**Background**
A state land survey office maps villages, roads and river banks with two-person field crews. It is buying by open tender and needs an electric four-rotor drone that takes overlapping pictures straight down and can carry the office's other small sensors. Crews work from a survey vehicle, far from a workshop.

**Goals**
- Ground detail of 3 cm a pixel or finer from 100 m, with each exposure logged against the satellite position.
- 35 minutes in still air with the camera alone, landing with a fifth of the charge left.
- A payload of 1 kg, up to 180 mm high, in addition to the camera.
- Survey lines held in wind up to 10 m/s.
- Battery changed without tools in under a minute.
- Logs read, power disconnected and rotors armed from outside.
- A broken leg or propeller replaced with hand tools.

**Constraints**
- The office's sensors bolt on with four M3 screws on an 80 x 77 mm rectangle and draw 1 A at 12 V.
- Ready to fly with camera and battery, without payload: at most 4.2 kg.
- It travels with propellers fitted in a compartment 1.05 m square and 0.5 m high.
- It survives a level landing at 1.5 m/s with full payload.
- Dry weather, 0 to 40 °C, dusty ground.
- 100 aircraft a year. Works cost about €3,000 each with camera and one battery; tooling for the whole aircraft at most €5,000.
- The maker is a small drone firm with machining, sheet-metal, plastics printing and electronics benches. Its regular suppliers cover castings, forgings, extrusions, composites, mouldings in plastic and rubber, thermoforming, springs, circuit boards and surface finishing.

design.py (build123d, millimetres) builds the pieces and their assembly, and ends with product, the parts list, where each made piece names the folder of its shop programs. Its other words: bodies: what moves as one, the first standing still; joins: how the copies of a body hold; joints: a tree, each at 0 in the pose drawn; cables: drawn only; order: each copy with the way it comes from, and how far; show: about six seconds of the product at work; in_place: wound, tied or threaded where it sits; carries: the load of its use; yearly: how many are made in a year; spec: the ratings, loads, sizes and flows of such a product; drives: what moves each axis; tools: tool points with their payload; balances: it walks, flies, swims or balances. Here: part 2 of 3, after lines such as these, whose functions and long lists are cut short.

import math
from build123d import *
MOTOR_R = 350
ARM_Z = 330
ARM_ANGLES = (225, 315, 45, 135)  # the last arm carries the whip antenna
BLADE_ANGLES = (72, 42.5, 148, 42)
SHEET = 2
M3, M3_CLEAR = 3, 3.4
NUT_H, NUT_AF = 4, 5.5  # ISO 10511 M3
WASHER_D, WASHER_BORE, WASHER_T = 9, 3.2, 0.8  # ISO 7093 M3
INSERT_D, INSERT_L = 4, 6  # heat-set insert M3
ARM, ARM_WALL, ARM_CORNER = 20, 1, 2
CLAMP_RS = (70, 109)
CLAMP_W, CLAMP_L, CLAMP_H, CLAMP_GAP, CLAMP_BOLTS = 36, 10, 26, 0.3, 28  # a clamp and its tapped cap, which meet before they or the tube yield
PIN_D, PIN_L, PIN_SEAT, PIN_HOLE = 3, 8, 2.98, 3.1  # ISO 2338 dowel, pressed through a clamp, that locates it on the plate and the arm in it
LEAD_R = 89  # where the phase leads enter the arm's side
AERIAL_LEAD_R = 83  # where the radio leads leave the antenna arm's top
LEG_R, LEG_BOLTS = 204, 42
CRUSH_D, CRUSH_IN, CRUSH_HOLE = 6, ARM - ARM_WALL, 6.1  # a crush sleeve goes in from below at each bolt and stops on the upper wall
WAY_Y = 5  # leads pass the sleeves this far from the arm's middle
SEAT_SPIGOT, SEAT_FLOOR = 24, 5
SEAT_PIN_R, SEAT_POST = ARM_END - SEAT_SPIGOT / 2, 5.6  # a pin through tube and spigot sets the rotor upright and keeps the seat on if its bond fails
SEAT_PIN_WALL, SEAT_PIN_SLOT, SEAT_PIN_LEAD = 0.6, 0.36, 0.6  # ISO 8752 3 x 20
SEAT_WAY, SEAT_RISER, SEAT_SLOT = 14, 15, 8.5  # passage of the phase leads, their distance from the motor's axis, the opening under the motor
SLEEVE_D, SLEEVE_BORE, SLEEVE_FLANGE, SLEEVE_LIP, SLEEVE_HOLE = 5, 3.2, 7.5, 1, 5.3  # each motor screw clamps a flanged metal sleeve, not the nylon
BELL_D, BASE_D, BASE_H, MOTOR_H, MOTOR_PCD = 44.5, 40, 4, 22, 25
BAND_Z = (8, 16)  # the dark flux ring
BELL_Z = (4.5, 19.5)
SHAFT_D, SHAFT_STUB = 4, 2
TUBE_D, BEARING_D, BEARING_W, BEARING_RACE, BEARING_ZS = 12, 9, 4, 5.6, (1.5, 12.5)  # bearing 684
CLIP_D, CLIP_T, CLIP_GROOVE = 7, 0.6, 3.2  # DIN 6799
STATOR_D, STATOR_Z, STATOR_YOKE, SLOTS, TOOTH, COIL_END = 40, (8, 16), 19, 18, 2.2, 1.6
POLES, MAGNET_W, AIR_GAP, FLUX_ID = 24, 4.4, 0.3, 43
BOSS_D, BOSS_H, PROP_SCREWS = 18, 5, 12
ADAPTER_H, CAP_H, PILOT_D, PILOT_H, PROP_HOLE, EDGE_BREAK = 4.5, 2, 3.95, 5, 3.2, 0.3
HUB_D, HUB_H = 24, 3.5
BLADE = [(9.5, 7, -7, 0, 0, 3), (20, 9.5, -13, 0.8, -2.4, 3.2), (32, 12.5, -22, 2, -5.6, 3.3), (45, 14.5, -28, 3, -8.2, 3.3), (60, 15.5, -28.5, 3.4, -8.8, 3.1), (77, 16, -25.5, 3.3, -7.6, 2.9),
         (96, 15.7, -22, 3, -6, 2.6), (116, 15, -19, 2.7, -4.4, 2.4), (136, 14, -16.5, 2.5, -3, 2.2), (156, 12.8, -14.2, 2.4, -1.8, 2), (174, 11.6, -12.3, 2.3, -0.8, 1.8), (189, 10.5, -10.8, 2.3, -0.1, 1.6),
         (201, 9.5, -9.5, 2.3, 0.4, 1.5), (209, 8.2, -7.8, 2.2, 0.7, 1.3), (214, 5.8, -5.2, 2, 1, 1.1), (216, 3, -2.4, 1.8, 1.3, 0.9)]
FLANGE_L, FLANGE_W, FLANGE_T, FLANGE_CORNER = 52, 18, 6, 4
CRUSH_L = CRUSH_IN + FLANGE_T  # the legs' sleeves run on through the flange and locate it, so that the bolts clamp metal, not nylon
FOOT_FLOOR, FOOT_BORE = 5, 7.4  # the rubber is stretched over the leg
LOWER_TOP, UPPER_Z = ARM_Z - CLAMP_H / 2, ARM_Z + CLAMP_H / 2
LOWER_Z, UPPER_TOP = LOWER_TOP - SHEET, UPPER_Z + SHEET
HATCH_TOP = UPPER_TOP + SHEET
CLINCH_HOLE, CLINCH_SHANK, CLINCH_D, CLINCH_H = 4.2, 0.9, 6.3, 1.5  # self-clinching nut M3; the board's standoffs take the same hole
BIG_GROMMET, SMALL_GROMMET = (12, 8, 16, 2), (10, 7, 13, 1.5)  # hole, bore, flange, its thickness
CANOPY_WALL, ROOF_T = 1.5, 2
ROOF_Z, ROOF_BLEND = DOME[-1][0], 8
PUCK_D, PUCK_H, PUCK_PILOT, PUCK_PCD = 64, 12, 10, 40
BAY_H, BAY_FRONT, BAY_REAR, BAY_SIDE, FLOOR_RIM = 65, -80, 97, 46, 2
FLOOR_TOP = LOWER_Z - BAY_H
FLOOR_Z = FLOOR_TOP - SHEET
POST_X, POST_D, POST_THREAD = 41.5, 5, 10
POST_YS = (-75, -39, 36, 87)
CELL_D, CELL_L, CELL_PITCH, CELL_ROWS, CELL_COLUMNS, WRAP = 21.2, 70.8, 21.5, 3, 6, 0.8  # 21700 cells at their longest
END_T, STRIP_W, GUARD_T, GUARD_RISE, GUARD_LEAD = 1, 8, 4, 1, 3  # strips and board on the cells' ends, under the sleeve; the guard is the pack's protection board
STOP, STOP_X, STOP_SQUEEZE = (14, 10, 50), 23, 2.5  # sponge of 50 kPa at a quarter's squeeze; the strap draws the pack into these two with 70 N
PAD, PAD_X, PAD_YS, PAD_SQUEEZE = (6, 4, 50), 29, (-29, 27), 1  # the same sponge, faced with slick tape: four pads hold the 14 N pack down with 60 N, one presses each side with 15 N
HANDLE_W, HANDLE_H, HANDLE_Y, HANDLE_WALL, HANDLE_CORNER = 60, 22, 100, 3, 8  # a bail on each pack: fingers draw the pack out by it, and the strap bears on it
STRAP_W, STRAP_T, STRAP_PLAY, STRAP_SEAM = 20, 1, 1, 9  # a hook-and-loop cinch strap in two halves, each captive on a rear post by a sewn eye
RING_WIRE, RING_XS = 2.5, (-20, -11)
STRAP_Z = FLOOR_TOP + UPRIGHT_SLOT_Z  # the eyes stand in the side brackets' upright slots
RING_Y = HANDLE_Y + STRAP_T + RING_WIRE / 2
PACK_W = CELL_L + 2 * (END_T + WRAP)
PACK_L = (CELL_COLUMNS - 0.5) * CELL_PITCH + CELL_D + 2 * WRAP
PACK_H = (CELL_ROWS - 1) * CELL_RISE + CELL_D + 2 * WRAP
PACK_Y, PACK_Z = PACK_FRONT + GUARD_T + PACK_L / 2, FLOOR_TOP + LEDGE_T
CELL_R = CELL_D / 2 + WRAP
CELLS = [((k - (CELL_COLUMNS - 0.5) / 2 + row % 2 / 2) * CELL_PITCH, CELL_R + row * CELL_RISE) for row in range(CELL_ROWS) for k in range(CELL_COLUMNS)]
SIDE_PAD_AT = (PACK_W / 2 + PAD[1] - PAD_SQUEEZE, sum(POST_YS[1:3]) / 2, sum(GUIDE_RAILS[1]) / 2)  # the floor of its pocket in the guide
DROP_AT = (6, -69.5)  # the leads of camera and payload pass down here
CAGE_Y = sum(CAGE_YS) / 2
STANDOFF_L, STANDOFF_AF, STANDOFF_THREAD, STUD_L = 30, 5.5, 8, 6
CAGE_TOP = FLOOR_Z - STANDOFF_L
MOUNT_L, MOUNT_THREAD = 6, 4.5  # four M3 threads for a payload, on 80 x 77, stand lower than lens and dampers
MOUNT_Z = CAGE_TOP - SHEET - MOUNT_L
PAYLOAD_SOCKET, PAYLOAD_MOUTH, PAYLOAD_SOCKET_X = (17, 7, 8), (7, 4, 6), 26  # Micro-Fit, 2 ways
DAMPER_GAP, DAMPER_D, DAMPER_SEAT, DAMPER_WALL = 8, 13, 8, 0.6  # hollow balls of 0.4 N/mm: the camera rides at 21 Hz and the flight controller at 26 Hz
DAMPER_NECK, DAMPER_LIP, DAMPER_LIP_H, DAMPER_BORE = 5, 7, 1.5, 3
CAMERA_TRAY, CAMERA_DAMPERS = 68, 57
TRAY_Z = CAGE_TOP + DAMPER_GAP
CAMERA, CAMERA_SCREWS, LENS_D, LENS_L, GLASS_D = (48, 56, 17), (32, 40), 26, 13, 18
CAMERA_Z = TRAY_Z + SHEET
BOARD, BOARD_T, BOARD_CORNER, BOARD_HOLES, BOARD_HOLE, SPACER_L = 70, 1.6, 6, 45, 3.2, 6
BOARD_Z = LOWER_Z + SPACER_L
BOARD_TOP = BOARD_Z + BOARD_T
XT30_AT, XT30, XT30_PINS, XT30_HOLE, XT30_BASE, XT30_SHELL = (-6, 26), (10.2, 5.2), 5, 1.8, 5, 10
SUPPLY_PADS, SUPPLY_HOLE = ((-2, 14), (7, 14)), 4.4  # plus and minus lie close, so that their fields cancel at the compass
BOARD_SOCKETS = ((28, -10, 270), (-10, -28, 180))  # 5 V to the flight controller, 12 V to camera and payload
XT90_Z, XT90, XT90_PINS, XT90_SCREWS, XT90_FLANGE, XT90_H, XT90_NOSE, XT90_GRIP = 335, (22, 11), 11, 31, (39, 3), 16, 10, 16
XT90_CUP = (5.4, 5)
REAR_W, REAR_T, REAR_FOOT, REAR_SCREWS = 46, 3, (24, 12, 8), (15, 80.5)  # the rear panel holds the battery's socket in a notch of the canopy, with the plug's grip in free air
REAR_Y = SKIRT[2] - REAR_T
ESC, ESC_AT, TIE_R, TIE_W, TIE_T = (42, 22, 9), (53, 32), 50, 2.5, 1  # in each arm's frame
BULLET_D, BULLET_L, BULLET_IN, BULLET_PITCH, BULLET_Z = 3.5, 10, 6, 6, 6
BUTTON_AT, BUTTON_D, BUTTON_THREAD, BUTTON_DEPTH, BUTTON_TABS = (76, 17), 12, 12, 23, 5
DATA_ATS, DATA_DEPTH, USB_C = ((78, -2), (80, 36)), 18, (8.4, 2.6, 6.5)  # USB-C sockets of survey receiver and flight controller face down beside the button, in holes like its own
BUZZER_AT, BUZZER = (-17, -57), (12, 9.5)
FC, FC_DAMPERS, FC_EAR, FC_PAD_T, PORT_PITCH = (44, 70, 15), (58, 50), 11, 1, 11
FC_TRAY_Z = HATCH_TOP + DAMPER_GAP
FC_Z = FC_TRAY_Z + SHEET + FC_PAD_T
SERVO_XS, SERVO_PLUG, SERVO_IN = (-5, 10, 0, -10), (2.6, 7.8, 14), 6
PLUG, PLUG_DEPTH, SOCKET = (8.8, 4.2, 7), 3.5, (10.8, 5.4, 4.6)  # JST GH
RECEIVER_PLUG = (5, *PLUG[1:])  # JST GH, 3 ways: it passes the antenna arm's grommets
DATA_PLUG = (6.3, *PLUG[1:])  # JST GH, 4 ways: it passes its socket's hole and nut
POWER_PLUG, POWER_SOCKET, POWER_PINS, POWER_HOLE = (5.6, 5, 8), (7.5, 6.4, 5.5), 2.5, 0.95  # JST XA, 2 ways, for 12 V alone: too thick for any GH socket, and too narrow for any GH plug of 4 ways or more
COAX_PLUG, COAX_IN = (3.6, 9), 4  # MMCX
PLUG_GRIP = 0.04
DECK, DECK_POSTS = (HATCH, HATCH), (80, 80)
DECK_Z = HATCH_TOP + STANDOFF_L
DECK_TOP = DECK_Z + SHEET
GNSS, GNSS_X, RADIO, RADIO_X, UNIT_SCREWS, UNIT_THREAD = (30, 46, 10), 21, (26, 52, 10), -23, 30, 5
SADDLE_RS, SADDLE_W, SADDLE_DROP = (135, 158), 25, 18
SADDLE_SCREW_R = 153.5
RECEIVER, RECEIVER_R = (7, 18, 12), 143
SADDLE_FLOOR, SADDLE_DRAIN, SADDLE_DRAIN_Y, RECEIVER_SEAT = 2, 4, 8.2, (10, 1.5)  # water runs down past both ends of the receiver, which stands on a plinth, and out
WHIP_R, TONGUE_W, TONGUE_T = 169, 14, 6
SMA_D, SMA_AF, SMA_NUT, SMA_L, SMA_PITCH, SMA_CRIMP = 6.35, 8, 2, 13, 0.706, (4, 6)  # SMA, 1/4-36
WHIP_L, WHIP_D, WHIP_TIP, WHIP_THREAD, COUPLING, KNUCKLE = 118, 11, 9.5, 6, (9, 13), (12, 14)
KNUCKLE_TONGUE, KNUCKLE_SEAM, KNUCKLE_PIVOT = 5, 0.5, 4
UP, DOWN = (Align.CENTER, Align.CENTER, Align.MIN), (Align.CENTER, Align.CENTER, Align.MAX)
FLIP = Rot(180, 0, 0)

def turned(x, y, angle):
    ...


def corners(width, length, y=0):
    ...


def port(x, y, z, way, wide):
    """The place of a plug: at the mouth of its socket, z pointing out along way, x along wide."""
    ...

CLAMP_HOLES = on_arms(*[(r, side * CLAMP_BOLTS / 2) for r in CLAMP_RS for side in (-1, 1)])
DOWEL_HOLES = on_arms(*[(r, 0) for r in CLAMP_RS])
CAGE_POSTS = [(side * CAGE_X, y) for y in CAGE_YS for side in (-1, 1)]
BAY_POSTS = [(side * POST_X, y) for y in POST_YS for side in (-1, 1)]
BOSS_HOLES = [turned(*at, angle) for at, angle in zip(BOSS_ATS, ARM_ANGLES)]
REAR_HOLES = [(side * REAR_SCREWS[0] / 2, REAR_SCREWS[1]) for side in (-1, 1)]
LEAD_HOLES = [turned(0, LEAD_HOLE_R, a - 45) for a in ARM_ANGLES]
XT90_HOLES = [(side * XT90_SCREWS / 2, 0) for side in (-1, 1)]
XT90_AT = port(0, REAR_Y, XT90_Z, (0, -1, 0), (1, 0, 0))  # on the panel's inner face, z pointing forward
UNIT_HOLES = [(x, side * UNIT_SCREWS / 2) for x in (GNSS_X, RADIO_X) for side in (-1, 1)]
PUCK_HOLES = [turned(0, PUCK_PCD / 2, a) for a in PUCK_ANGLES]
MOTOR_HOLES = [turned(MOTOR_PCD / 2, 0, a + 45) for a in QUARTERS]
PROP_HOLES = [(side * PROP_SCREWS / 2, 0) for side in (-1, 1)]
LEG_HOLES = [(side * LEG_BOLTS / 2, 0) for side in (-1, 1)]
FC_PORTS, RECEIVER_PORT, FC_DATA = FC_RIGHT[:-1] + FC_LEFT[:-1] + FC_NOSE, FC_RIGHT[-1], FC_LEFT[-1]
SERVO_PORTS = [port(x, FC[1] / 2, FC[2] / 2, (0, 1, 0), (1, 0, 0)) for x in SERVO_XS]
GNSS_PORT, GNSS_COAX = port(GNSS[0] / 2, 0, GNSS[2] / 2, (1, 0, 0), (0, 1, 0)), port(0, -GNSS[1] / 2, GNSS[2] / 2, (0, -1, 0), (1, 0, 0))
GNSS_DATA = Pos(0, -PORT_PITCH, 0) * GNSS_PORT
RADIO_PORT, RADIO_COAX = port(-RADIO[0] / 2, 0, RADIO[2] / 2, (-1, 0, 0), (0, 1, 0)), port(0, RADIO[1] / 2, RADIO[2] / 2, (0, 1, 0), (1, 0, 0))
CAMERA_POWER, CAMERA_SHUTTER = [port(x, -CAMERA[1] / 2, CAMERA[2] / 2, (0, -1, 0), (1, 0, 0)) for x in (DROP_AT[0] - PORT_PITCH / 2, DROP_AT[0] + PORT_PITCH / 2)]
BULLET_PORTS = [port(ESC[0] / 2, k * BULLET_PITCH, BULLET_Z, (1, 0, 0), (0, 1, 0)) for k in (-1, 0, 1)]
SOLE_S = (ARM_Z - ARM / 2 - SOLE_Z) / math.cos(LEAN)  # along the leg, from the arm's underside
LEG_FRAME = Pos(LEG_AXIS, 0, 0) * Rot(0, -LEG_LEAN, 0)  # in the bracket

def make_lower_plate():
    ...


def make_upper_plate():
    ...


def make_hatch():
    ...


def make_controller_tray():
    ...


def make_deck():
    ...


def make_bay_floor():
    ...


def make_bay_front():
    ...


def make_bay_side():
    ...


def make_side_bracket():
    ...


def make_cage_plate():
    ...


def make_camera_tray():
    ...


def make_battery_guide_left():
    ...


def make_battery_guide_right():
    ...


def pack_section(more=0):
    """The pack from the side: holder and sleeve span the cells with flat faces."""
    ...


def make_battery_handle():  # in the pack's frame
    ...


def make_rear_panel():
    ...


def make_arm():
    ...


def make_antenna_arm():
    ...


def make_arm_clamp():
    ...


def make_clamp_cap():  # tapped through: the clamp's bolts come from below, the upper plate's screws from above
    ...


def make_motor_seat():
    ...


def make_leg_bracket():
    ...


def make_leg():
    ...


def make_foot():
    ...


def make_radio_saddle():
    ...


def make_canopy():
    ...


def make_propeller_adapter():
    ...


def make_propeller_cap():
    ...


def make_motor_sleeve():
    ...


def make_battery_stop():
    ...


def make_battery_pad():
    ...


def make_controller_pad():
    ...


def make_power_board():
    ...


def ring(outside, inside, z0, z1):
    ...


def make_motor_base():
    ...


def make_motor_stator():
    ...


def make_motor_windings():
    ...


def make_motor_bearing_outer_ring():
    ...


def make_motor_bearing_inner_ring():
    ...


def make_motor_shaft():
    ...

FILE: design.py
def make_motor_clip():
    with BuildPart() as clip:
        add(ring(CLIP_D, CLIP_GROOVE, BEARING_ZS[0] - CLIP_T, BEARING_ZS[0]))
        Box(CLIP_D, CLIP_GROOVE - 0.5, CLIP_D, align=(Align.MIN, Align.CENTER, Align.CENTER), mode=Mode.SUBTRACT)
    return clip.part


def make_motor_bell():
    r, boss, under, seat = BELL_D / 2, BOSS_D / 2, MOTOR_H - BOSS_H, BEARING_ZS[1] + BEARING_W
    with BuildPart() as bell:
        with BuildSketch(Plane.XZ):
            Polygon((SHAFT_D / 2, seat), (BEARING_RACE / 2, seat), (BEARING_RACE / 2, under), (boss, under), (boss, MOTOR_H - 2.5), (r - 2, BELL_Z[1] - 1.3), (r - 2, BAND_Z[1]), (r, BAND_Z[1]),
                    (r, BELL_Z[1] - 0.7), (r - 0.9, BELL_Z[1]), (boss, MOTOR_H - 0.6), (boss, MOTOR_H), (SHAFT_D / 2, MOTOR_H), align=None)
        revolve(axis=Axis.Z)
        with BuildSketch(Plane.XY.offset(under)):
            with PolarLocations((boss + r) / 2 - 0.6, 6, 30):  # air windows between six spokes
                RectangleRounded(7.5, 9.5, 2.5)
            with Locations(*PROP_HOLES):
                Circle(M3 / 2)
        extrude(amount=BOSS_H, mode=Mode.SUBTRACT)
    return bell.part


def make_motor_flux_ring():
    return ring(BELL_D, FLUX_ID, *BAND_Z)


def make_motor_magnets():
    with BuildPart() as magnets:
        add(ring(FLUX_ID, STATOR_D + 2 * AIR_GAP, *BAND_Z))
        with BuildSketch(Plane.XY.offset(STATOR_Z[0])):
            with PolarLocations(FLUX_ID / 2, POLES):
                Rectangle(4, math.pi * FLUX_ID / POLES - MAGNET_W)
        extrude(amount=BAND_Z[1] - STATOR_Z[0], mode=Mode.SUBTRACT)
    return magnets.part


def make_motor_rim():
    with BuildPart() as rim:
        add(ring(BELL_D, STATOR_D + 2 * AIR_GAP, BELL_Z[0], BAND_Z[0]))
        chamfer(rim.edges().group_by(Axis.Z)[0].sort_by(SortBy.LENGTH)[-1], 0.8)
    return rim.part


def propeller(hand):
    """Two twisted blades of cambered section on a flat hub; hand 1 turns anticlockwise."""
    stations = (1, 0.7, 0.4, 0.15, 0.03)
    with BuildPart() as blade:
        for r, lead, trail, lead_z, trail_z, thick in BLADE:
            camber = 0.04 * (lead - trail) * min(1, (r - BLADE[0][0]) / 30)

            def skin(s, side):
                half = thick / 2 * (0.15 + 2.2 * math.sqrt(s) * (1 - s))
                return hand * (lead + (trail - lead) * s), lead_z + (trail_z - lead_z) * s + 4 * camber * s * (1 - s) + side * half

            with BuildSketch(Plane.YZ.offset(r)):
                with BuildLine():
                    add(Edge.make_spline([*[skin(s, 1) for s in stations], skin(0, 0), *[skin(s, -1) for s in stations[::-1]]], parameters=list(range(11))))
                    Line(skin(1, -1), skin(1, 1))
                make_face()
        loft()
    with BuildPart() as prop:
        Cylinder(HUB_D / 2, HUB_H)
        with PolarLocations(0, 2):
            add(blade.part)
        with BuildSketch():
            Circle(SHAFT_D / 2)
            with Locations(*PROP_HOLES):
                Circle(PROP_HOLE / 2)
        extrude(amount=HUB_H, both=True, mode=Mode.SUBTRACT)
    return prop.part


def make_propeller_ccw():
    return propeller(1)


def make_propeller_cw():
    return propeller(-1)


# ================================================================ bought: electrics
def cased(size, corner, ports=(), coax=(), screws=()):
    """A unit in its case, standing on z = 0, with its sockets, each a place and the size of its plug, and the tapped holes in its underside."""
    with BuildPart() as unit:
        with BuildSketch():
            RectangleRounded(size[0], size[1], corner)
        extrude(amount=size[2])
        chamfer(unit.edges().group_by(Axis.Z)[-1], 1)
        for place, plug in ports:
            with Locations(place):
                Box(plug[0], plug[1], PLUG_DEPTH, align=DOWN, mode=Mode.SUBTRACT)
        for place in coax:
            with Locations(place):
                Cylinder(COAX_PLUG[0] / 2, COAX_IN, align=DOWN, mode=Mode.SUBTRACT)
        for place in screws:
            with Locations(place):
                Cylinder(M3 / 2, UNIT_THREAD, align=UP, mode=Mode.SUBTRACT)
    return unit.part


UNIT_TAPS = [(0, side * UNIT_SCREWS / 2) for side in (-1, 1)]


def make_flight_controller():
    with BuildPart() as controller:
        add(cased(FC, 4, [*[(place, PLUG) for place in FC_PORTS], (RECEIVER_PORT, RECEIVER_PLUG), (FC_DATA, DATA_PLUG)]))
        with Locations(*SERVO_PORTS):
            Box(SERVO_PLUG[0], SERVO_PLUG[1], SERVO_IN, align=DOWN, mode=Mode.SUBTRACT)
    return controller.part


def make_survey_receiver():
    return cased(GNSS, 3, [(GNSS_PORT, PLUG), (GNSS_DATA, DATA_PLUG)], [GNSS_COAX], UNIT_TAPS)


def make_telemetry_radio():
    return cased(RADIO, 3, [(RADIO_PORT, PLUG)], [RADIO_COAX], UNIT_TAPS)


def make_control_receiver():
    with BuildPart() as receiver:
        Box(*RECEIVER, align=UP)
        fillet(receiver.edges().filter_by(Axis.Z), 1)
    return receiver.part


def make_payload_socket():
    with BuildPart() as socket:
        Box(*PAYLOAD_SOCKET, align=DOWN)
        with Locations(((PAYLOAD_SOCKET[0] - PAYLOAD_MOUTH[0]) / 2, 0, -PAYLOAD_SOCKET[2] / 2)):
            Box(*PAYLOAD_MOUTH, mode=Mode.SUBTRACT)
    return socket.part


def make_camera():
    with BuildPart() as camera:
        add(cased(CAMERA, 4, [(CAMERA_POWER, POWER_PLUG), (CAMERA_SHUTTER, PLUG)], screws=corners(*CAMERA_SCREWS)))
        Cylinder(LENS_D / 2, LENS_L, align=DOWN)
        chamfer(camera.edges().group_by(Axis.Z)[0], 1)
        with Locations((0, 0, -LENS_L)):
            Cylinder(GLASS_D / 2, 3, align=UP, mode=Mode.SUBTRACT)
    return camera.part


def make_camera_glass():
    with BuildPart() as glass:
        with Locations((0, 0, 1 - LENS_L)):
            Cylinder(GLASS_D / 2, 2, align=UP)
    return glass.part


def make_antenna_puck():
    with BuildPart() as puck:
        Cylinder(PUCK_D / 2, PUCK_H, align=UP)
        fillet(puck.edges().group_by(Axis.Z)[-1], 3)
        Cylinder(PUCK_PILOT / 2, ROOF_T, align=DOWN)
        with Locations(*PUCK_HOLES):
            Cylinder(M3 / 2, UNIT_THREAD, align=UP, mode=Mode.SUBTRACT)
    return puck.part


def make_antenna_jack():
    with BuildPart() as jack:
        with BuildSketch():
            RegularPolygon(SMA_AF / 2, 6, major_radius=False)
        extrude(amount=SMA_NUT)
        Cylinder(SMA_D / 2, SMA_L, align=DOWN)
        Cylinder(SMA_CRIMP[0] / 2, SMA_NUT + SMA_CRIMP[1], align=UP)
    return jack.part


def hexagon_nut(across, bore, high):
    with BuildPart() as nut:
        with BuildSketch():
            RegularPolygon(across / 2, 6, major_radius=False)
            Circle(bore / 2, mode=Mode.SUBTRACT)
        extrude(amount=high)
    return nut.part


def make_jack_nut():
    return hexagon_nut(SMA_AF, SMA_D, SMA_NUT)


def make_whip_antenna():
    knee = -COUPLING[1] - KNUCKLE[1]
    with BuildPart() as whip:
        with BuildSketch(Plane.XZ) as half:
            Polygon((0, -WHIP_THREAD), (0, -WHIP_L), (WHIP_TIP / 2, -WHIP_L), (WHIP_D / 2, knee - 1), (KNUCKLE[0] / 2, knee), (KNUCKLE[0] / 2, -COUPLING[1] - 1.5), (COUPLING[0] / 2, -COUPLING[1]),
                    (COUPLING[0] / 2, 0), (SMA_D / 2, 0), (SMA_D / 2, -WHIP_THREAD), align=None)
            fillet(half.vertices().group_by(Axis.Y)[0].sort_by(Axis.X)[-1], 3.5)
        revolve(axis=Axis.Z)
        with BuildSketch(Plane.XY.offset(knee)):
            Circle(KNUCKLE[0] / 2)
            Circle(KNUCKLE[0] / 2 - KNUCKLE_SEAM, mode=Mode.SUBTRACT)
            with GridLocations(KNUCKLE_TONGUE, 0, 2, 1):
                seams = Rectangle(KNUCKLE_SEAM, KNUCKLE[0], mode=Mode.PRIVATE)
            add(seams, mode=Mode.INTERSECT)
        extrude(amount=KNUCKLE[1], mode=Mode.SUBTRACT)
        with Locations((0, 0, knee + KNUCKLE[1] / 2)):
            Cylinder(KNUCKLE_PIVOT / 2, KNUCKLE[0] + 2 * KNUCKLE_SEAM, rotation=(0, 90, 0))
    return whip.part


def make_speed_controller():
    with BuildPart() as controller:
        Box(*ESC, align=UP)
        fillet(controller.edges().filter_by(Axis.X), 1.5)
        with Locations(*BULLET_PORTS):
            Cylinder(BULLET_D / 2, BULLET_IN, align=DOWN, mode=Mode.SUBTRACT)
    return controller.part


def round_plug(d, length, inside):
    with BuildPart() as plug:
        with Locations((0, 0, -inside)):
            Cylinder((d + PLUG_GRIP) / 2, length, align=UP)
        chamfer(plug.edges().filter_by(GeomType.CIRCLE), 0.4)
    return plug.part


def flat_plug(size, inside):
    with BuildPart() as plug:
        with Locations((0, 0, -inside)):
            Box(size[0], size[1] + PLUG_GRIP, size[2], align=UP)
        chamfer(plug.edges().group_by(Axis.Z)[0], 0.4)
    return plug.part


def make_bullet_plug():
    return round_plug(BULLET_D, BULLET_L, BULLET_IN)


def make_coax_plug():
    return round_plug(*COAX_PLUG, COAX_IN)


def make_signal_plug():
    return flat_plug(PLUG, PLUG_DEPTH)


def make_receiver_plug():
    return flat_plug(RECEIVER_PLUG, PLUG_DEPTH)


def make_data_plug():
    return flat_plug(DATA_PLUG, PLUG_DEPTH)


def make_power_plug():
    return flat_plug(POWER_PLUG, PLUG_DEPTH)


def make_servo_plug():
    return flat_plug(SERVO_PLUG, SERVO_IN)


def board_socket(size, plug):
    with BuildPart() as socket:
        Box(*size, align=UP)
        with Locations((0, 0, size[2])):
            Box(plug[0], plug[1], PLUG_DEPTH, align=DOWN, mode=Mode.SUBTRACT)
    return socket.part


def make_signal_socket():
    return board_socket(SOCKET, PLUG)


def make_power_socket():
    with BuildPart() as socket:
        add(board_socket(POWER_SOCKET, POWER_PLUG))
        with GridLocations(POWER_PINS, 0, 2, 1):
            Cylinder(POWER_HOLE / 2 - 0.1, 2 * BOARD_T, align=DOWN)
    return socket.part


def keyed(size, inset=0, z=0):
    """The section of an XT connector: square at plus, bevelled at minus."""
    with BuildSketch(Plane.XY.offset(z)) as section:
        Rectangle(size[0] - 2 * inset, size[1] - 2 * inset)
        chamfer(section.vertices().group_by(Axis.X)[-1], (size[1] - 2 * inset) / 4)
        chamfer(section.vertices().group_by(Axis.X)[0], size[1] / 12)
    return section.sketch


def make_xt30_socket():
    with BuildPart() as socket:
        extrude(keyed(XT30), amount=XT30_BASE)
        extrude(keyed(XT30, 0.6, XT30_BASE), amount=XT30_SHELL / 2)
        with GridLocations(XT30_PINS, 0, 2, 1):
            Cylinder(XT30_HOLE / 2 - 0.1, BOARD_T + 0.4, align=DOWN)
    return socket.part


def make_xt30_plug():
    with BuildPart() as plug:
        extrude(keyed(XT30), amount=XT30_SHELL)
        extrude(keyed(XT30, 0.6 + PLUG_GRIP / 2), amount=XT30_SHELL / 2, mode=Mode.SUBTRACT)
        with GridLocations(XT30_PINS, 0, 2, 1):  # solder cups
            with Locations((0, 0, XT30_SHELL)):
                Cylinder(1.4, 3.5, align=UP)
    return plug.part


def make_xt90_socket():
    with BuildPart() as socket:
        extrude(keyed(XT90, z=-REAR_T), amount=XT90_H + REAR_T)
        with BuildSketch():
            RectangleRounded(XT90_FLANGE[0], XT90[1], 4)
            with Locations(*XT90_HOLES):
                Circle(M3_CLEAR / 2, mode=Mode.SUBTRACT)
        extrude(amount=XT90_FLANGE[1])
        extrude(keyed(XT90, 1, -REAR_T), amount=XT90_NOSE, mode=Mode.SUBTRACT)
        with GridLocations(XT90_PINS, 0, 2, 1):
            with Locations((0, 0, XT90_H)):
                Cylinder(XT90_CUP[0] / 2, XT90_CUP[1], align=UP)
    return socket.part


def make_xt90_plug():
    with BuildPart() as plug:
        extrude(keyed(XT90, z=-XT90_GRIP), amount=XT90_GRIP)
        extrude(keyed(XT90, 1 - PLUG_GRIP / 2), amount=XT90_NOSE)
        chamfer(plug.edges().group_by(Axis.Z)[-1], 0.4)
    return plug.part


def make_arming_button():
    with BuildPart() as button:
        Cylinder(BUTTON_D / 2 + 1, 1.5, align=DOWN)
        chamfer(button.edges().group_by(Axis.Z)[0], 0.8)
        Cylinder(4.5, 1.8, align=DOWN)
        Cylinder(BUTTON_D / 2, BUTTON_THREAD, align=UP)
        Cylinder(BUTTON_D / 2 - 1, BUTTON_DEPTH - 5, align=UP)
        with GridLocations(0, BUTTON_TABS, 1, 2):
            Box(2.2, 0.5, BUTTON_DEPTH, align=UP)
    return button.part


def make_button_nut():
    return hexagon_nut(BUTTON_D + 2, BUTTON_D, 3)


def make_data_socket():
    with BuildPart() as socket:
        Cylinder(BUTTON_D / 2 + 1, 1.5, align=DOWN)
        chamfer(socket.edges().group_by(Axis.Z)[0], 0.5)
        Cylinder(BUTTON_D / 2, BUTTON_THREAD, align=UP)
        Cylinder(BUTTON_D / 2 - 1, DATA_DEPTH, align=UP)
        with BuildSketch(socket.faces().sort_by(Axis.Z)[0]):
            SlotOverall(*USB_C[:2])
            Rectangle(6.7, 0.7, mode=Mode.SUBTRACT)  # the tongue with the contacts
        extrude(amount=-USB_C[2], mode=Mode.SUBTRACT)
    return socket.part


def make_buzzer():
    with BuildPart() as buzzer:
        Cylinder(BUZZER[0] / 2, BUZZER[1], align=UP)
        with Locations((0, 0, BUZZER[1])):
            Hole(1, 2)
    return buzzer.part


PACK_ENDS = [Pos(side * (CELL_L + END_T) / 2, 0, 0) for side in (-1, 1)]


def make_battery_wrap():
    with BuildPart() as wrap:
        extrude(pack_section(), amount=PACK_W / 2, both=True)
        with Locations(*PACK_ENDS):
            add(make_battery_end(), mode=Mode.SUBTRACT)
        with BuildSketch(Plane.YZ):
            with Locations(*CELLS):
                Circle(CELL_D / 2)
        extrude(amount=CELL_L / 2, both=True, mode=Mode.SUBTRACT)
        with Locations(*[end * Pos(0, *CELLS[0]) for end in PACK_ENDS]):  # the strips' tails reach the protection board here
            Box(END_T, CELL_R, STRIP_W, align=(Align.CENTER, Align.MAX, Align.CENTER), mode=Mode.SUBTRACT)
    return wrap.part


def make_battery_end():  # the nickel strips and their insulating board
    with BuildPart() as end:
        extrude(pack_section(-WRAP / 2), amount=END_T / 2, both=True)
    return end.part


def make_battery_cell():
    with BuildPart() as cell:
        Cylinder(CELL_D / 2, CELL_L)
        chamfer(cell.edges().filter_by(GeomType.CIRCLE), 0.5)
    return cell.part


def make_battery_guard():  # its bevels lead the pack in between the pads
    with BuildPart() as guard:
        with Locations((0, -(PACK_L + GUARD_T) / 2, GUARD_RISE)):
            Box(PACK_W, GUARD_T, PACK_H - 2 * GUARD_RISE, align=UP)
        chamfer(guard.faces().sort_by(Axis.Y)[0].edges(), GUARD_LEAD)
    return guard.part


def strap_half(side, bar_x):
    """Doubled webbing from a rear post, over the handle's corner and round one bar of the ring."""
    post, bar, bend = Vector(side * POST_X, POST_YS[-1]), Vector(bar_x, RING_Y), HANDLE_CORNER + STRAP_T
    centre = Vector(side * (HANDLE_W / 2 - HANDLE_CORNER), HANDLE_Y - HANDLE_CORNER)
    slant = math.atan2(centre.Y - post.Y, abs(post.X - centre.X)) + math.asin(bend / (post - centre).length)
    corner = centre + Vector(side * bend * math.tan(slant / 2), bend)
    eye, way = POST_D / 2 + STRAP_T, math.degrees(math.atan2(corner.Y - post.Y, corner.X - post.X))
    with BuildPart() as strap:
        with BuildSketch():
            with BuildLine():
                FilletPolyline(post, corner, (bar_x, corner.Y), radius=bend)
            trace(line_width=2 * STRAP_T)
            with Locations(Pos(post) * Rot(0, 0, way)):
                Circle(eye)
                Polygon((1, STRAP_T / 4 - eye), (STRAP_SEAM, 0), (1, eye - STRAP_T / 4), align=None)
                Circle(POST_D / 2, mode=Mode.SUBTRACT)
            with Locations(bar):
                Circle(RING_WIRE / 2 + STRAP_T)
                Circle(RING_WIRE / 2, mode=Mode.SUBTRACT)
        extrude(amount=STRAP_W / 2, both=True)
    return strap.part


def make_battery_strap():  # its tail goes through the ring and is laid back on itself
    return strap_half(1, RING_XS[1])


def make_strap_tab():  # sewn round the ring
    return strap_half(-1, RING_XS[0])


def make_strap_ring():
    with BuildPart() as loop:
        with BuildSketch(Plane.XZ, mode=Mode.PRIVATE) as middle:
            RectangleRounded(RING_XS[1] - RING_XS[0], STRAP_W + 2 * RING_WIRE, RING_WIRE)
        with BuildSketch():
            with Locations(((RING_XS[1] - RING_XS[0]) / 2, 0)):
                Circle(RING_WIRE / 2)
        sweep(path=middle.sketch.wire())
    return loop.part


def make_cable_tie():
    high = SHEET + ESC[2]
    with BuildPart() as tie:
        with BuildSketch(Plane.YZ):
            with Locations((0, high / 2)):
                RectangleRounded(ESC[1] + 2 * TIE_T, high + 2 * TIE_T, TIE_T)
                Rectangle(ESC[1], high, mode=Mode.SUBTRACT)
        extrude(amount=TIE_W / 2, both=True)
        with Locations((0, 0, high)):
            Box(4.7, 5, 3.6, align=UP)
    return tie.part


# ================================================================ bought: fasteners and rubber
def screw(length, head_d, head_h, key, button):
    with BuildPart() as part:
        with BuildSketch(Plane.XZ):
            with BuildLine():
                Polyline((0, head_h), (0, -length), (M3 / 2 - 0.35, -length), (M3 / 2, 0.35 - length), (M3 / 2, 0), (head_d / 2, 0), (head_d / 2, 0.25 if button else head_h - 0.3))
                if button:
                    RadiusArc((head_d / 2, 0.25), (1.25, head_h), -2.9)
                    Line((1.25, head_h), (0, head_h))
                else:
                    Polyline((head_d / 2, head_h - 0.3), (head_d / 2 - 0.3, head_h), (0, head_h))
            make_face()
        revolve(axis=Axis.Z)
        with BuildSketch(Plane.XY.offset(head_h)):
            RegularPolygon(key / 2, 6, major_radius=False)
        extrude(amount=-0.6 * head_h, mode=Mode.SUBTRACT)
    return part.part


def make_button_screw(length):  # ISO 7380 M3
    return screw(length, 5.7, 1.65, 2, True)


def make_motor_screw():  # ISO 4762 M3 x 10
    return screw(SLEEVE_LIP + SEAT_FLOOR + BASE_H, 5.5, 3, 2.5, False)


def make_leg_washer():
    return ring(WASHER_D, WASHER_BORE, 0, WASHER_T)


def make_crush_sleeve():
    return ring(CRUSH_D, M3_CLEAR, 0, CRUSH_L)


def make_saddle_sleeve():
    return ring(CRUSH_D, M3_CLEAR, 0, CRUSH_IN)


def make_seat_pin():
    with BuildPart() as pin:
        Cylinder(PIN_D / 2, ARM)
        chamfer(pin.edges().filter_by(GeomType.CIRCLE), SEAT_PIN_LEAD, SEAT_PIN_WALL / 2)
        Hole(PIN_D / 2 - SEAT_PIN_WALL)
        Box(PIN_D, SEAT_PIN_SLOT, ARM, align=(Align.MIN, Align.CENTER, Align.CENTER), mode=Mode.SUBTRACT)
    return pin.part


def make_lock_nut():
    with BuildPart() as nut:
        add(hexagon_nut(NUT_AF, M3, 2.4))
        add(ring(5.2, M3, 2.4, NUT_H))
        chamfer(nut.edges().group_by(Axis.Z)[-1].sort_by(SortBy.LENGTH)[-1], 0.4)
    return nut.part


def make_threaded_insert():
    return ring(INSERT_D, M3, -INSERT_L, 0)


def make_dowel_pin():
    with BuildPart() as pin:
        Cylinder(PIN_D / 2, PIN_L, align=UP)
        chamfer(pin.edges().filter_by(GeomType.CIRCLE), 0.3)
    return pin.part


def make_board_spacer():
    return ring(CLINCH_HOLE, M3, 0, SPACER_L)


def make_bay_post():
    with BuildPart() as post:
        Cylinder(POST_D / 2, BAY_H, align=UP)
        with Locations((0, 0, 0), (0, 0, BAY_H - POST_THREAD)):
            Cylinder(M3 / 2, POST_THREAD, align=UP, mode=Mode.SUBTRACT)
    return post.part


def pillar(length, thread, stud):
    """A hexagon standoff, tapped from below; above it has a stud, or a second thread."""
    with BuildPart() as part:
        with BuildSketch():
            RegularPolygon(STANDOFF_AF / 2, 6, major_radius=False, rotation=30)
        extrude(amount=length)
        Cylinder(M3 / 2, thread, align=UP, mode=Mode.SUBTRACT)
        with Locations((0, 0, length)):
            if stud:
                Cylinder(M3 / 2, stud, align=UP)
            else:
                Cylinder(M3 / 2, thread, align=DOWN, mode=Mode.SUBTRACT)
    return part.part


def make_deck_post():
    return pillar(STANDOFF_L, STANDOFF_THREAD, STUD_L)


def make_cage_post():
    return pillar(STANDOFF_L, STANDOFF_THREAD, 0)


def make_payload_mount():
    return pillar(MOUNT_L, MOUNT_THREAD, STUD_L)


def make_clinch_nut():
    with BuildPart() as nut:
        Cylinder(CLINCH_D / 2, CLINCH_H, align=UP)
        Cylinder(CLINCH_HOLE / 2, CLINCH_SHANK, align=DOWN)
        Hole(M3 / 2)
    return nut.part


def make_grommet(size, wall):
    hole, bore, flange, lip = size
    with BuildPart() as grommet:
        with Locations((0, 0, lip / 2), (0, 0, -wall - lip / 2)):
            Cylinder(flange / 2, lip)
        fillet(grommet.edges().filter_by(GeomType.CIRCLE), 0.4 * lip)
        Cylinder(hole / 2, wall, align=DOWN)
        Hole(bore / 2)
    return grommet.part


def make_damper():
    waist, neck, bore, seat = DAMPER_GAP / 2, DAMPER_NECK / 2, DAMPER_BORE / 2, DAMPER_SEAT / 2
    end = SHEET + DAMPER_LIP_H
    with BuildPart() as damper:
        with BuildSketch(Plane.XZ):
            with BuildLine():
                ThreePointArc((seat, 0), (DAMPER_D / 2, waist), (seat, DAMPER_GAP))
                ThreePointArc((seat - 0.2, DAMPER_WALL), (DAMPER_D / 2 - DAMPER_WALL, waist), (seat - 0.2, DAMPER_GAP - DAMPER_WALL))
                for face, way in ((0, -1), (DAMPER_GAP, 1)):  # shoulder, neck and barb
                    Polyline(*[(r, face + way * z) for r, z in ((seat, 0), (neck, 0), (neck, SHEET), (DAMPER_LIP / 2, SHEET), (neck, end), (bore, end), (bore, -DAMPER_WALL), (seat - 0.2, -DAMPER_WALL))])
            make_face()
        revolve(axis=Axis.Z)
    return damper.part


# ================================================================ places
ARMS = [Pos(0, 0, ARM_Z) * Rot(0, 0, angle) for angle in ARM_ANGLES]
AERIAL = ARMS[-1]
MOTORS = [arm * Pos(MOTOR_R, 0, ARM / 2) for arm in ARMS]
BELLS = [motor * Rot(0, 0, blade - angle) for motor, blade, angle in zip(MOTORS, BLADE_ANGLES, ARM_ANGLES)]

HUB_Z = MOTOR_H + ADAPTER_H
BRACKETS = [arm * Pos(LEG_R, 0, -ARM / 2) for arm in ARMS]
ESCS = [arm * Pos(*ESC_AT, -CLAMP_H / 2) for arm in ARMS]
XT30S = [Rot(0, 0, angle - 45) * Pos(*XT30_AT, BOARD_TOP) for angle in ARM_ANGLES]
SIGNAL_SOCKET_AT, POWER_SOCKET_AT = [Pos(x, y, BOARD_TOP) * Rot(0, 0, turn) for x, y, turn in BOARD_SOCKETS]
FC_AT, GNSS_AT, RADIO_AT, CAMERA_AT = Pos(0, 0, FC_Z), Pos(GNSS_X, 0, DECK_TOP), Pos(RADIO_X, 0, DECK_TOP), Pos(0, CAGE_Y, CAMERA_Z)
PLUGS = [*[FC_AT * p for p in FC_PORTS], GNSS_AT * GNSS_PORT, RADIO_AT * RADIO_PORT, SIGNAL_SOCKET_AT * Pos(0, 0, SOCKET[2]), CAMERA_AT * CAMERA_SHUTTER]
POWER_PLUGS = [POWER_SOCKET_AT * Pos(0, 0, POWER_SOCKET[2]), CAMERA_AT * CAMERA_POWER]
DATA_PLUGS = [GNSS_AT * GNSS_DATA, FC_AT * FC_DATA]
COAX_PLUGS = [GNSS_AT * GNSS_COAX, RADIO_AT * RADIO_COAX]
PACK_AT = Pos(0, PACK_Y, PACK_Z)
JACK_AT = AERIAL * Pos(WHIP_R, 0, -ARM / 2 - SMA_NUT)
RECEIVER_AT = AERIAL * Pos(RECEIVER_R, 0, -ARM / 2 - SADDLE_DROP + SADDLE_FLOOR + RECEIVER_SEAT[1])
TOP_PADS = [Pos(side * PAD_X, y, LOWER_Z) * FLIP for y in PAD_YS for side in (-1, 1)]
SIDE_PADS = [port(side * SIDE_PAD_AT[0], SIDE_PAD_AT[1], FLOOR_TOP + SIDE_PAD_AT[2], (-side, 0, 0), (0, 0, 1)) for side in (1, -1)]
PAYLOAD_AT = Pos(PAYLOAD_SOCKET_X, DROP_AT[1] - 1, FLOOR_Z)
SIDE_PLANES = [Location(Plane((x, 0, FLOOR_TOP), x_dir=(0, 1, 0), z_dir=(1, 0, 0))) for x in (-BAY_SIDE, BAY_SIDE - SHEET)]
FRONT_PLANE = Location(Plane((0, BAY_FRONT + SHEET, FLOOR_TOP), x_dir=(1, 0, 0), z_dir=(0, -1, 0)))


def from_above(points, z, frame=Location()):
    return [frame * Pos(x, y, z) for x, y in points]


def from_below(points, z, frame=Location()):
    return [frame * Pos(x, y, z) * FLIP for x, y in points]


def copies(piece, places):
    return [place * piece for place in places]


if __name__ == "__main__":
    lock_nut, plate_screw, unit_screw, insert = make_lock_nut(), make_button_screw(8), make_button_screw(6), make_threaded_insert()
    assembly = Compound(children=[
        Pos(0, 0, LOWER_Z) * make_lower_plate(),  # Lower plate-1
        Pos(0, 0, UPPER_Z) * make_upper_plate(),  # Upper plate-1
        *copies(make_arm(), ARMS[:-1]),  # Arm
        AERIAL * make_antenna_arm(),  # Antenna arm-1
        *copies(make_arm_clamp(), [arm * Pos(r, 0, -CLAMP_H / 2) for arm in ARMS for r in CLAMP_RS]),  # Arm clamp
        *copies(make_clamp_cap(), [arm * Pos(r, 0, CLAMP_H / 2) * FLIP for arm in ARMS for r in CLAMP_RS]),  # Clamp cap
        *copies(make_dowel_pin(), from_above(DOWEL_HOLES, LOWER_Z)),  # Dowel pin
        *copies(make_button_screw(20), from_below(CLAMP_HOLES, LOWER_Z)),  # Clamp bolt
        *copies(plate_screw, from_above(CLAMP_HOLES, UPPER_TOP)),  # Frame screw
        *copies(make_crush_sleeve(), [p for bracket in BRACKETS for p in from_above(LEG_HOLES, -FLANGE_T, bracket)]),  # Crush sleeve
        AERIAL * Pos(SADDLE_SCREW_R, 0, -ARM / 2) * make_saddle_sleeve(),  # Saddle sleeve-1
        *copies(make_grommet(BIG_GROMMET, ARM_WALL), [arm * Pos(LEAD_R, ARM / 2, 0) * Rot(-90, 0, 0) for arm in ARMS]),  # Arm grommet
        AERIAL * Pos(AERIAL_LEAD_R, 0, ARM / 2) * make_grommet(SMALL_GROMMET, ARM_WALL),  # Aerial grommet-1
        AERIAL * Pos(RECEIVER_R, 0, -ARM / 2) * FLIP * make_grommet(SMALL_GROMMET, ARM_WALL),  # Receiver grommet-1
        *copies(make_motor_seat(), [arm * Pos(MOTOR_R, 0, 0) for arm in ARMS]),  # Motor seat
        *copies(make_seat_pin(), [arm * Pos(SEAT_PIN_R, 0, 0) for arm in ARMS]),  # Seat pin
        *copies(make_motor_sleeve(), [p for motor in MOTORS for p in from_above(MOTOR_HOLES, -SEAT_FLOOR, motor)]),  # Motor sleeve
        *copies(make_motor_screw(), [p for motor in MOTORS for p in from_below(MOTOR_HOLES, -SEAT_FLOOR - SLEEVE_LIP, motor)]),  # Motor screw
        *copies(make_motor_base(), MOTORS),  # Motor base
        *copies(make_motor_stator(), MOTORS),  # Motor stator
        *copies(make_motor_windings(), MOTORS),  # Motor windings
        *copies(make_motor_bearing_outer_ring(), [motor * Pos(0, 0, z) for motor in MOTORS for z in BEARING_ZS]),  # Motor bearing outer ring
        *copies(make_motor_bearing_inner_ring(), [motor * Pos(0, 0, z) for motor in MOTORS for z in BEARING_ZS]),  # Motor bearing inner ring
        *copies(make_motor_shaft(), BELLS),  # Motor shaft
        *copies(make_motor_clip(), BELLS),  # Motor clip
        *copies(make_motor_bell(), BELLS),  # Motor bell
        *copies(make_motor_flux_ring(), BELLS),  # Motor flux ring
        *copies(make_motor_magnets(), BELLS),  # Motor magnets
        *copies(make_motor_rim(), BELLS),  # Motor rim
        *copies(make_propeller_adapter(), [bell * Pos(0, 0, MOTOR_H) for bell in BELLS]),  # Propeller adapter
        *copies(make_propeller_ccw(), [bell * Pos(0, 0, HUB_Z + HUB_H / 2) for bell in BELLS[::2]]),  # Propeller CCW
        *copies(make_propeller_cw(), [bell * Pos(0, 0, HUB_Z + HUB_H / 2) for bell in BELLS[1::2]]),  # Propeller CW
        *copies(make_propeller_cap(), [bell * Pos(0, 0, HUB_Z + HUB_H) for bell in BELLS]),  # Propeller cap
        *copies(make_button_screw(14), [p for bell in BELLS for p in from_above(PROP_HOLES, HUB_Z + HUB_H + CAP_H, bell)]),  # Propeller screw
        *copies(make_leg_bracket(), BRACKETS),  # Leg bracket
        *copies(make_leg(), [bracket * LEG_FRAME * Pos(0, 0, FOOT_FLOOR - SOLE_S) for bracket in BRACKETS]),  # Leg
        *copies(make_foot(), [bracket * LEG_FRAME * Pos(0, 0, -SOLE_S) for bracket in BRACKETS]),  # Foot
        *copies(make_button_screw(35), [p for bracket in BRACKETS for p in from_above(LEG_HOLES, ARM, bracket)]),  # Leg bolt
        *copies(make_leg_washer(), [p for bracket in BRACKETS for p in from_below(LEG_HOLES, -FLANGE_T, bracket)]),  # Leg washer
        *copies(lock_nut, [p for bracket in BRACKETS for p in from_below(LEG_HOLES, -FLANGE_T - WASHER_T, bracket)]),  # Lock nut
        make_canopy(),  # Canopy-1
        *copies(insert, from_below(BOSS_HOLES, LOWER_TOP)),  # Threaded insert
        *copies(plate_screw, from_below(BOSS_HOLES, LOWER_Z)),  # Canopy screw
        Pos(0, 0, ROOF_Z) * make_antenna_puck(),  # Antenna puck-1
        *copies(unit_screw, from_below(PUCK_HOLES, ROOF_Z - ROOF_T)),  # Unit screw
        *copies(make_bay_post(), from_above(BAY_POSTS, FLOOR_TOP)),  # Bay post
        *copies(plate_screw, from_above(BAY_POSTS, LOWER_TOP) + from_below(BAY_POSTS, FLOOR_Z)),  # Plate screw
        Pos(0, 0, FLOOR_Z) * make_bay_floor(),  # Bay floor-1
        FRONT_PLANE * make_bay_front(),  # Bay front-1
        *copies(make_bay_side(), SIDE_PLANES),  # Bay side
        *copies(make_side_bracket(), SIDE_PLANES),  # Side bracket
        Pos(*DROP_AT, LOWER_TOP) * make_grommet(BIG_GROMMET, SHEET),  # Bay grommet-1
        Pos(0, 0, FLOOR_TOP) * make_battery_guide_left(),  # Battery guide left-1
        Pos(0, 0, FLOOR_TOP) * make_battery_guide_right(),  # Battery guide right-1
        *copies(make_battery_stop(), [FRONT_PLANE * Pos(side * STOP_X, BAY_H / 2, -STOP[1]) for side in (-1, 1)]),  # Battery stop
        *copies(make_battery_pad(), TOP_PADS + SIDE_PADS),  # Battery pad
        Pos(0, 0, STRAP_Z) * make_battery_strap(),  # Battery strap-1
        Pos(0, 0, STRAP_Z) * make_strap_tab(),  # Strap tab-1
        Pos(sum(RING_XS) / 2, RING_Y, STRAP_Z) * make_strap_ring(),  # Strap ring-1
        PACK_AT * make_battery_handle(),  # Battery handle-1
        PACK_AT * make_battery_wrap(),  # Battery wrap-1
        PACK_AT * make_battery_guard(),  # Battery protection board-1
        *copies(make_battery_end(), [PACK_AT * end for end in PACK_ENDS]),  # Battery end
        *copies(make_battery_cell(), [PACK_AT * Pos(0, y, z) * Rot(0, 90, 0) for y, z in CELLS]),  # Battery cell
        *copies(make_cage_post(), from_above(CAGE_POSTS, CAGE_TOP)),  # Cage post
        Pos(0, CAGE_Y, CAGE_TOP - SHEET) * make_cage_plate(),  # Cage plate-1
        *copies(plate_screw, from_above(CAGE_POSTS, FLOOR_TOP)),  # Plate screw
        *copies(make_payload_mount(), from_above(CAGE_POSTS, MOUNT_Z)),  # Payload mount
        PAYLOAD_AT * make_payload_socket(),  # Payload socket-1
        *copies(make_damper(), from_above(corners(CAMERA_DAMPERS, CAMERA_DAMPERS, CAGE_Y), CAGE_TOP) + from_above(corners(*FC_DAMPERS), HATCH_TOP)),  # Damper
        Pos(0, CAGE_Y, TRAY_Z) * make_camera_tray(),  # Camera tray-1
        CAMERA_AT * make_camera(),  # Camera-1
        CAMERA_AT * make_camera_glass(),  # Camera glass-1
        *copies(unit_screw, from_below(corners(*CAMERA_SCREWS, CAGE_Y), TRAY_Z)),  # Unit screw
        Pos(0, 0, BOARD_Z) * make_power_board(),  # Power board-1
        *copies(make_board_spacer(), from_above(corners(BOARD_HOLES, BOARD_HOLES), LOWER_Z)),  # Board spacer
        *copies(unit_screw, from_above(corners(BOARD_HOLES, BOARD_HOLES), BOARD_TOP)),  # Board bolt
        *copies(make_xt30_socket(), XT30S),  # XT30 socket
        *copies(make_xt30_plug(), [p * Pos(0, 0, XT30_BASE) for p in XT30S]),  # XT30 plug
        SIGNAL_SOCKET_AT * make_signal_socket(),  # Signal socket-1
        POWER_SOCKET_AT * make_power_socket(),  # Power socket-1
        make_rear_panel(),  # Rear panel-1
        *copies(plate_screw, from_below(REAR_HOLES, LOWER_Z)),  # Panel screw
        XT90_AT * make_xt90_socket(),  # XT90 socket-1
        XT90_AT * Pos(0, 0, -REAR_T) * make_xt90_plug(),  # XT90 plug-1
        *copies(make_button_screw(12), from_below(XT90_HOLES, -REAR_T, XT90_AT)),  # Socket bolt
        *copies(lock_nut, from_above(XT90_HOLES, XT90_FLANGE[1], XT90_AT)),  # Lock nut
        *copies(make_speed_controller(), ESCS),  # Speed controller
        *copies(make_bullet_plug(), [esc * p for esc in ESCS for p in BULLET_PORTS]),  # Bullet plug
        *copies(make_cable_tie(), [arm * Pos(TIE_R, ESC_AT[1], LOWER_Z - ARM_Z) for arm in ARMS]),  # Cable tie
        Pos(*BUTTON_AT, LOWER_Z) * make_arming_button(),  # Arming button-1
        Pos(*BUTTON_AT, LOWER_TOP) * make_button_nut(),  # Button nut-1
        *copies(make_data_socket(), from_above(DATA_ATS, LOWER_Z)),  # Data socket
        *copies(make_button_nut(), from_above(DATA_ATS, LOWER_TOP)),  # Button nut
        Pos(*BUZZER_AT, UPPER_TOP) * make_buzzer(),  # Buzzer-1
        *copies(make_grommet(BIG_GROMMET, SHEET), from_above(LEAD_HOLES, UPPER_TOP) + [Pos(*DROP_AT, FLOOR_TOP)]),  # Plate grommet
        Pos(0, 0, FC_TRAY_Z) * make_controller_tray(),  # Controller tray-1
        Pos(0, 0, FC_Z - FC_PAD_T) * make_controller_pad(),  # Controller pad-1
        FC_AT * make_flight_controller(),  # Flight controller-1
        *copies(make_clinch_nut(), from_below(corners(*DECK_POSTS), UPPER_Z)),  # Clinch nut
        Pos(0, 0, UPPER_TOP) * make_hatch(),  # Hatch-1
        *copies(make_deck_post(), from_below(corners(*DECK_POSTS), DECK_Z)),  # Deck post
        *copies(plate_screw, from_above(corners(*DECK_POSTS), DECK_TOP)),  # Plate screw
        Pos(0, 0, DECK_Z) * make_deck(),  # Deck-1
        GNSS_AT * make_survey_receiver(),  # Survey receiver-1
        RADIO_AT * make_telemetry_radio(),  # Telemetry radio-1
        *copies(unit_screw, from_below(UNIT_HOLES, DECK_Z)),  # Unit screw
        *copies(make_signal_plug(), PLUGS),  # Signal plug
        *copies(make_power_plug(), POWER_PLUGS),  # Power plug
        *copies(make_data_plug(), DATA_PLUGS),  # Data plug
        *copies(make_servo_plug(), [FC_AT * p for p in SERVO_PORTS]),  # Servo plug
        *copies(make_coax_plug(), COAX_PLUGS),  # Coax plug
        AERIAL * make_radio_saddle(),  # Radio saddle-1
        AERIAL * Pos(SADDLE_SCREW_R, 0, -ARM / 2) * insert,  # Threaded insert-5
        *copies(insert, from_below(REAR_HOLES, LOWER_TOP)),  # Threaded insert
        AERIAL * Pos(SADDLE_SCREW_R, 0, ARM / 2) * make_button_screw(25),  # Saddle screw-1
        RECEIVER_AT * make_control_receiver(),  # Control receiver-1
        FC_AT * RECEIVER_PORT * make_receiver_plug(),  # Receiver plug-1
        JACK_AT * make_antenna_jack(),  # Antenna jack-1
        JACK_AT * Pos(0, 0, -TONGUE_T) * make_jack_nut(),  # Jack nut-1
        JACK_AT * Pos(0, 0, WHIP_THREAD - SMA_L) * make_whip_antenna(),  # Whip antenna-1
    ])


# ================================================================ wiring
def bent(points, radius, frame=Location()):
    """Points and headings of a run that is straight between corners of that radius."""
    p = [(frame * Pos(Vector(q))).position for q in points]
    ways = [(b - a).normalized() for a, b in zip(p, p[1:])]
    run = [(p[0], ways[0])]
    for corner, u, v in zip(p[1:], ways, ways[1:]):
        back = radius * math.tan(math.radians(u.get_angle(v)) / 2)
        run += [(corner - u * back, u), (corner + v * back, v)]
    run.append((p[-1], ways[-1]))
    return [step for k, step in enumerate(run) if k == 0 or (step[0] - run[k - 1][0]).length > 0.5]


def cable(d, colour, run):
    return {"d": d, "finish": f"{colour} rubber", "through": [["frame", [round(v, 2) for v in at], [round(v, 3) for v in way]] for at, way in run]}


def tip(place, z=PLUG[2] - PLUG_DEPTH, x=0):
    return (place * Pos(x, 0, z)).position


def local(frame, x, y, z):
    return (frame * Pos(x, y, z)).position


MAIN_D, FEED_D, PHASE_D, SIGNAL_D, THIN_D, DATA_D = 4.4, 2.8, 2.2, 1.8, 1.3, 2.6  # 12, 16 and 18 AWG silicone wire, multicore and coaxial leads, 26 AWG, screened USB lead


def power_cables():
    out, r = [], 3 * MAIN_D
    for side, colour, (x, y) in zip((-1, 1), ("red", "black"), SUPPLY_PADS):
        pin, grip_y, cup_y = side * XT90_PINS / 2, REAR_Y + REAR_T + XT90_GRIP, REAR_Y - XT90_H - XT90_CUP[1]
        exit_y, exit_z, far = PACK_Y + CELLS[-1][0] + CELL_R / math.cos(math.radians(30)), PACK_Z + CELLS[-1][1], grip_y + XT90_NOSE + r  # the bow rolls as the plug is drawn
        out.append(cable(MAIN_D, colour, bent([(pin, exit_y, exit_z), (pin, far, exit_z), (pin, far, XT90_Z), (pin, grip_y, XT90_Z)], r)))
        pair, lean = SUPPLY_PADS[1][0] + 1 + (side - 1) * MAIN_D / 2, 1 - side  # the two leads lie against each other; the red one leans round an XT30 plug
        out.append(cable(MAIN_D, colour, bent([(pin, cup_y, XT90_Z), (pin, 52, XT90_Z), (pair, 38, XT90_Z), (pair, 30, XT90_Z), (x + lean, y, XT90_Z), (x, y, BOARD_Z)], r + 0.5)))
    low, high, far, r = LOWER_TOP + ESC[2] / 2, BOARD_TOP + XT30_BASE + XT30_SHELL + 2, -27, 9
    for angle in ARM_ANGLES:  # each lead lies in a bight, 40 longer than the straight way, so that its plug lifts off freely
        for side, colour in ((-1, "red"), (1, "black")):
            (x, y), pin, row = turned(ESC_AT[0] - ESC[0] / 2, ESC_AT[1] + side * 3.5, 45), XT30_AT[0] + side * XT30_PINS / 2, 41.5 + side * XT30_PINS / 2
            bight = [(x, y, low), (x - y + row, row, low), (far, row, low), (far, row, high), (pin, row, high), (pin, XT30_AT[1] + 1, high)]
            out.append(cable(FEED_D, colour, bent(bight, r, Rot(0, 0, angle - 45))))
    return out


def phase_cables():
    out, rise, twist = [], ARM / 2 + STATOR_Z[0] - COIL_END, SEAT_PIN_R + 14
    for arm in ARMS:
        for k, colour in zip((-1, 0, 1), ("yellow", "red", "black")):
            z, y = k * (PHASE_D + 0.1), k * (PHASE_D + 0.2)
            start = local(arm, ESC_AT[0] + ESC[0] / 2 + BULLET_L - BULLET_IN, ESC_AT[1] + k * BULLET_PITCH, BULLET_Z - CLAMP_H / 2)
            run = bent([(LEAD_R, ARM / 2 + 3, z), (LEAD_R, -WAY_Y, z), (twist - 9, -WAY_Y, z), (twist, 0.75 * y - WAY_Y / 2, 0.75 * z), (twist + 9, y, 0),
                        (MOTOR_R - SEAT_RISER, y, 0), (MOTOR_R - SEAT_RISER, y, rise)], 8, arm)
            out.append(cable(PHASE_D, colour, [(start, Plane(arm).x_dir)] + run))
    return out
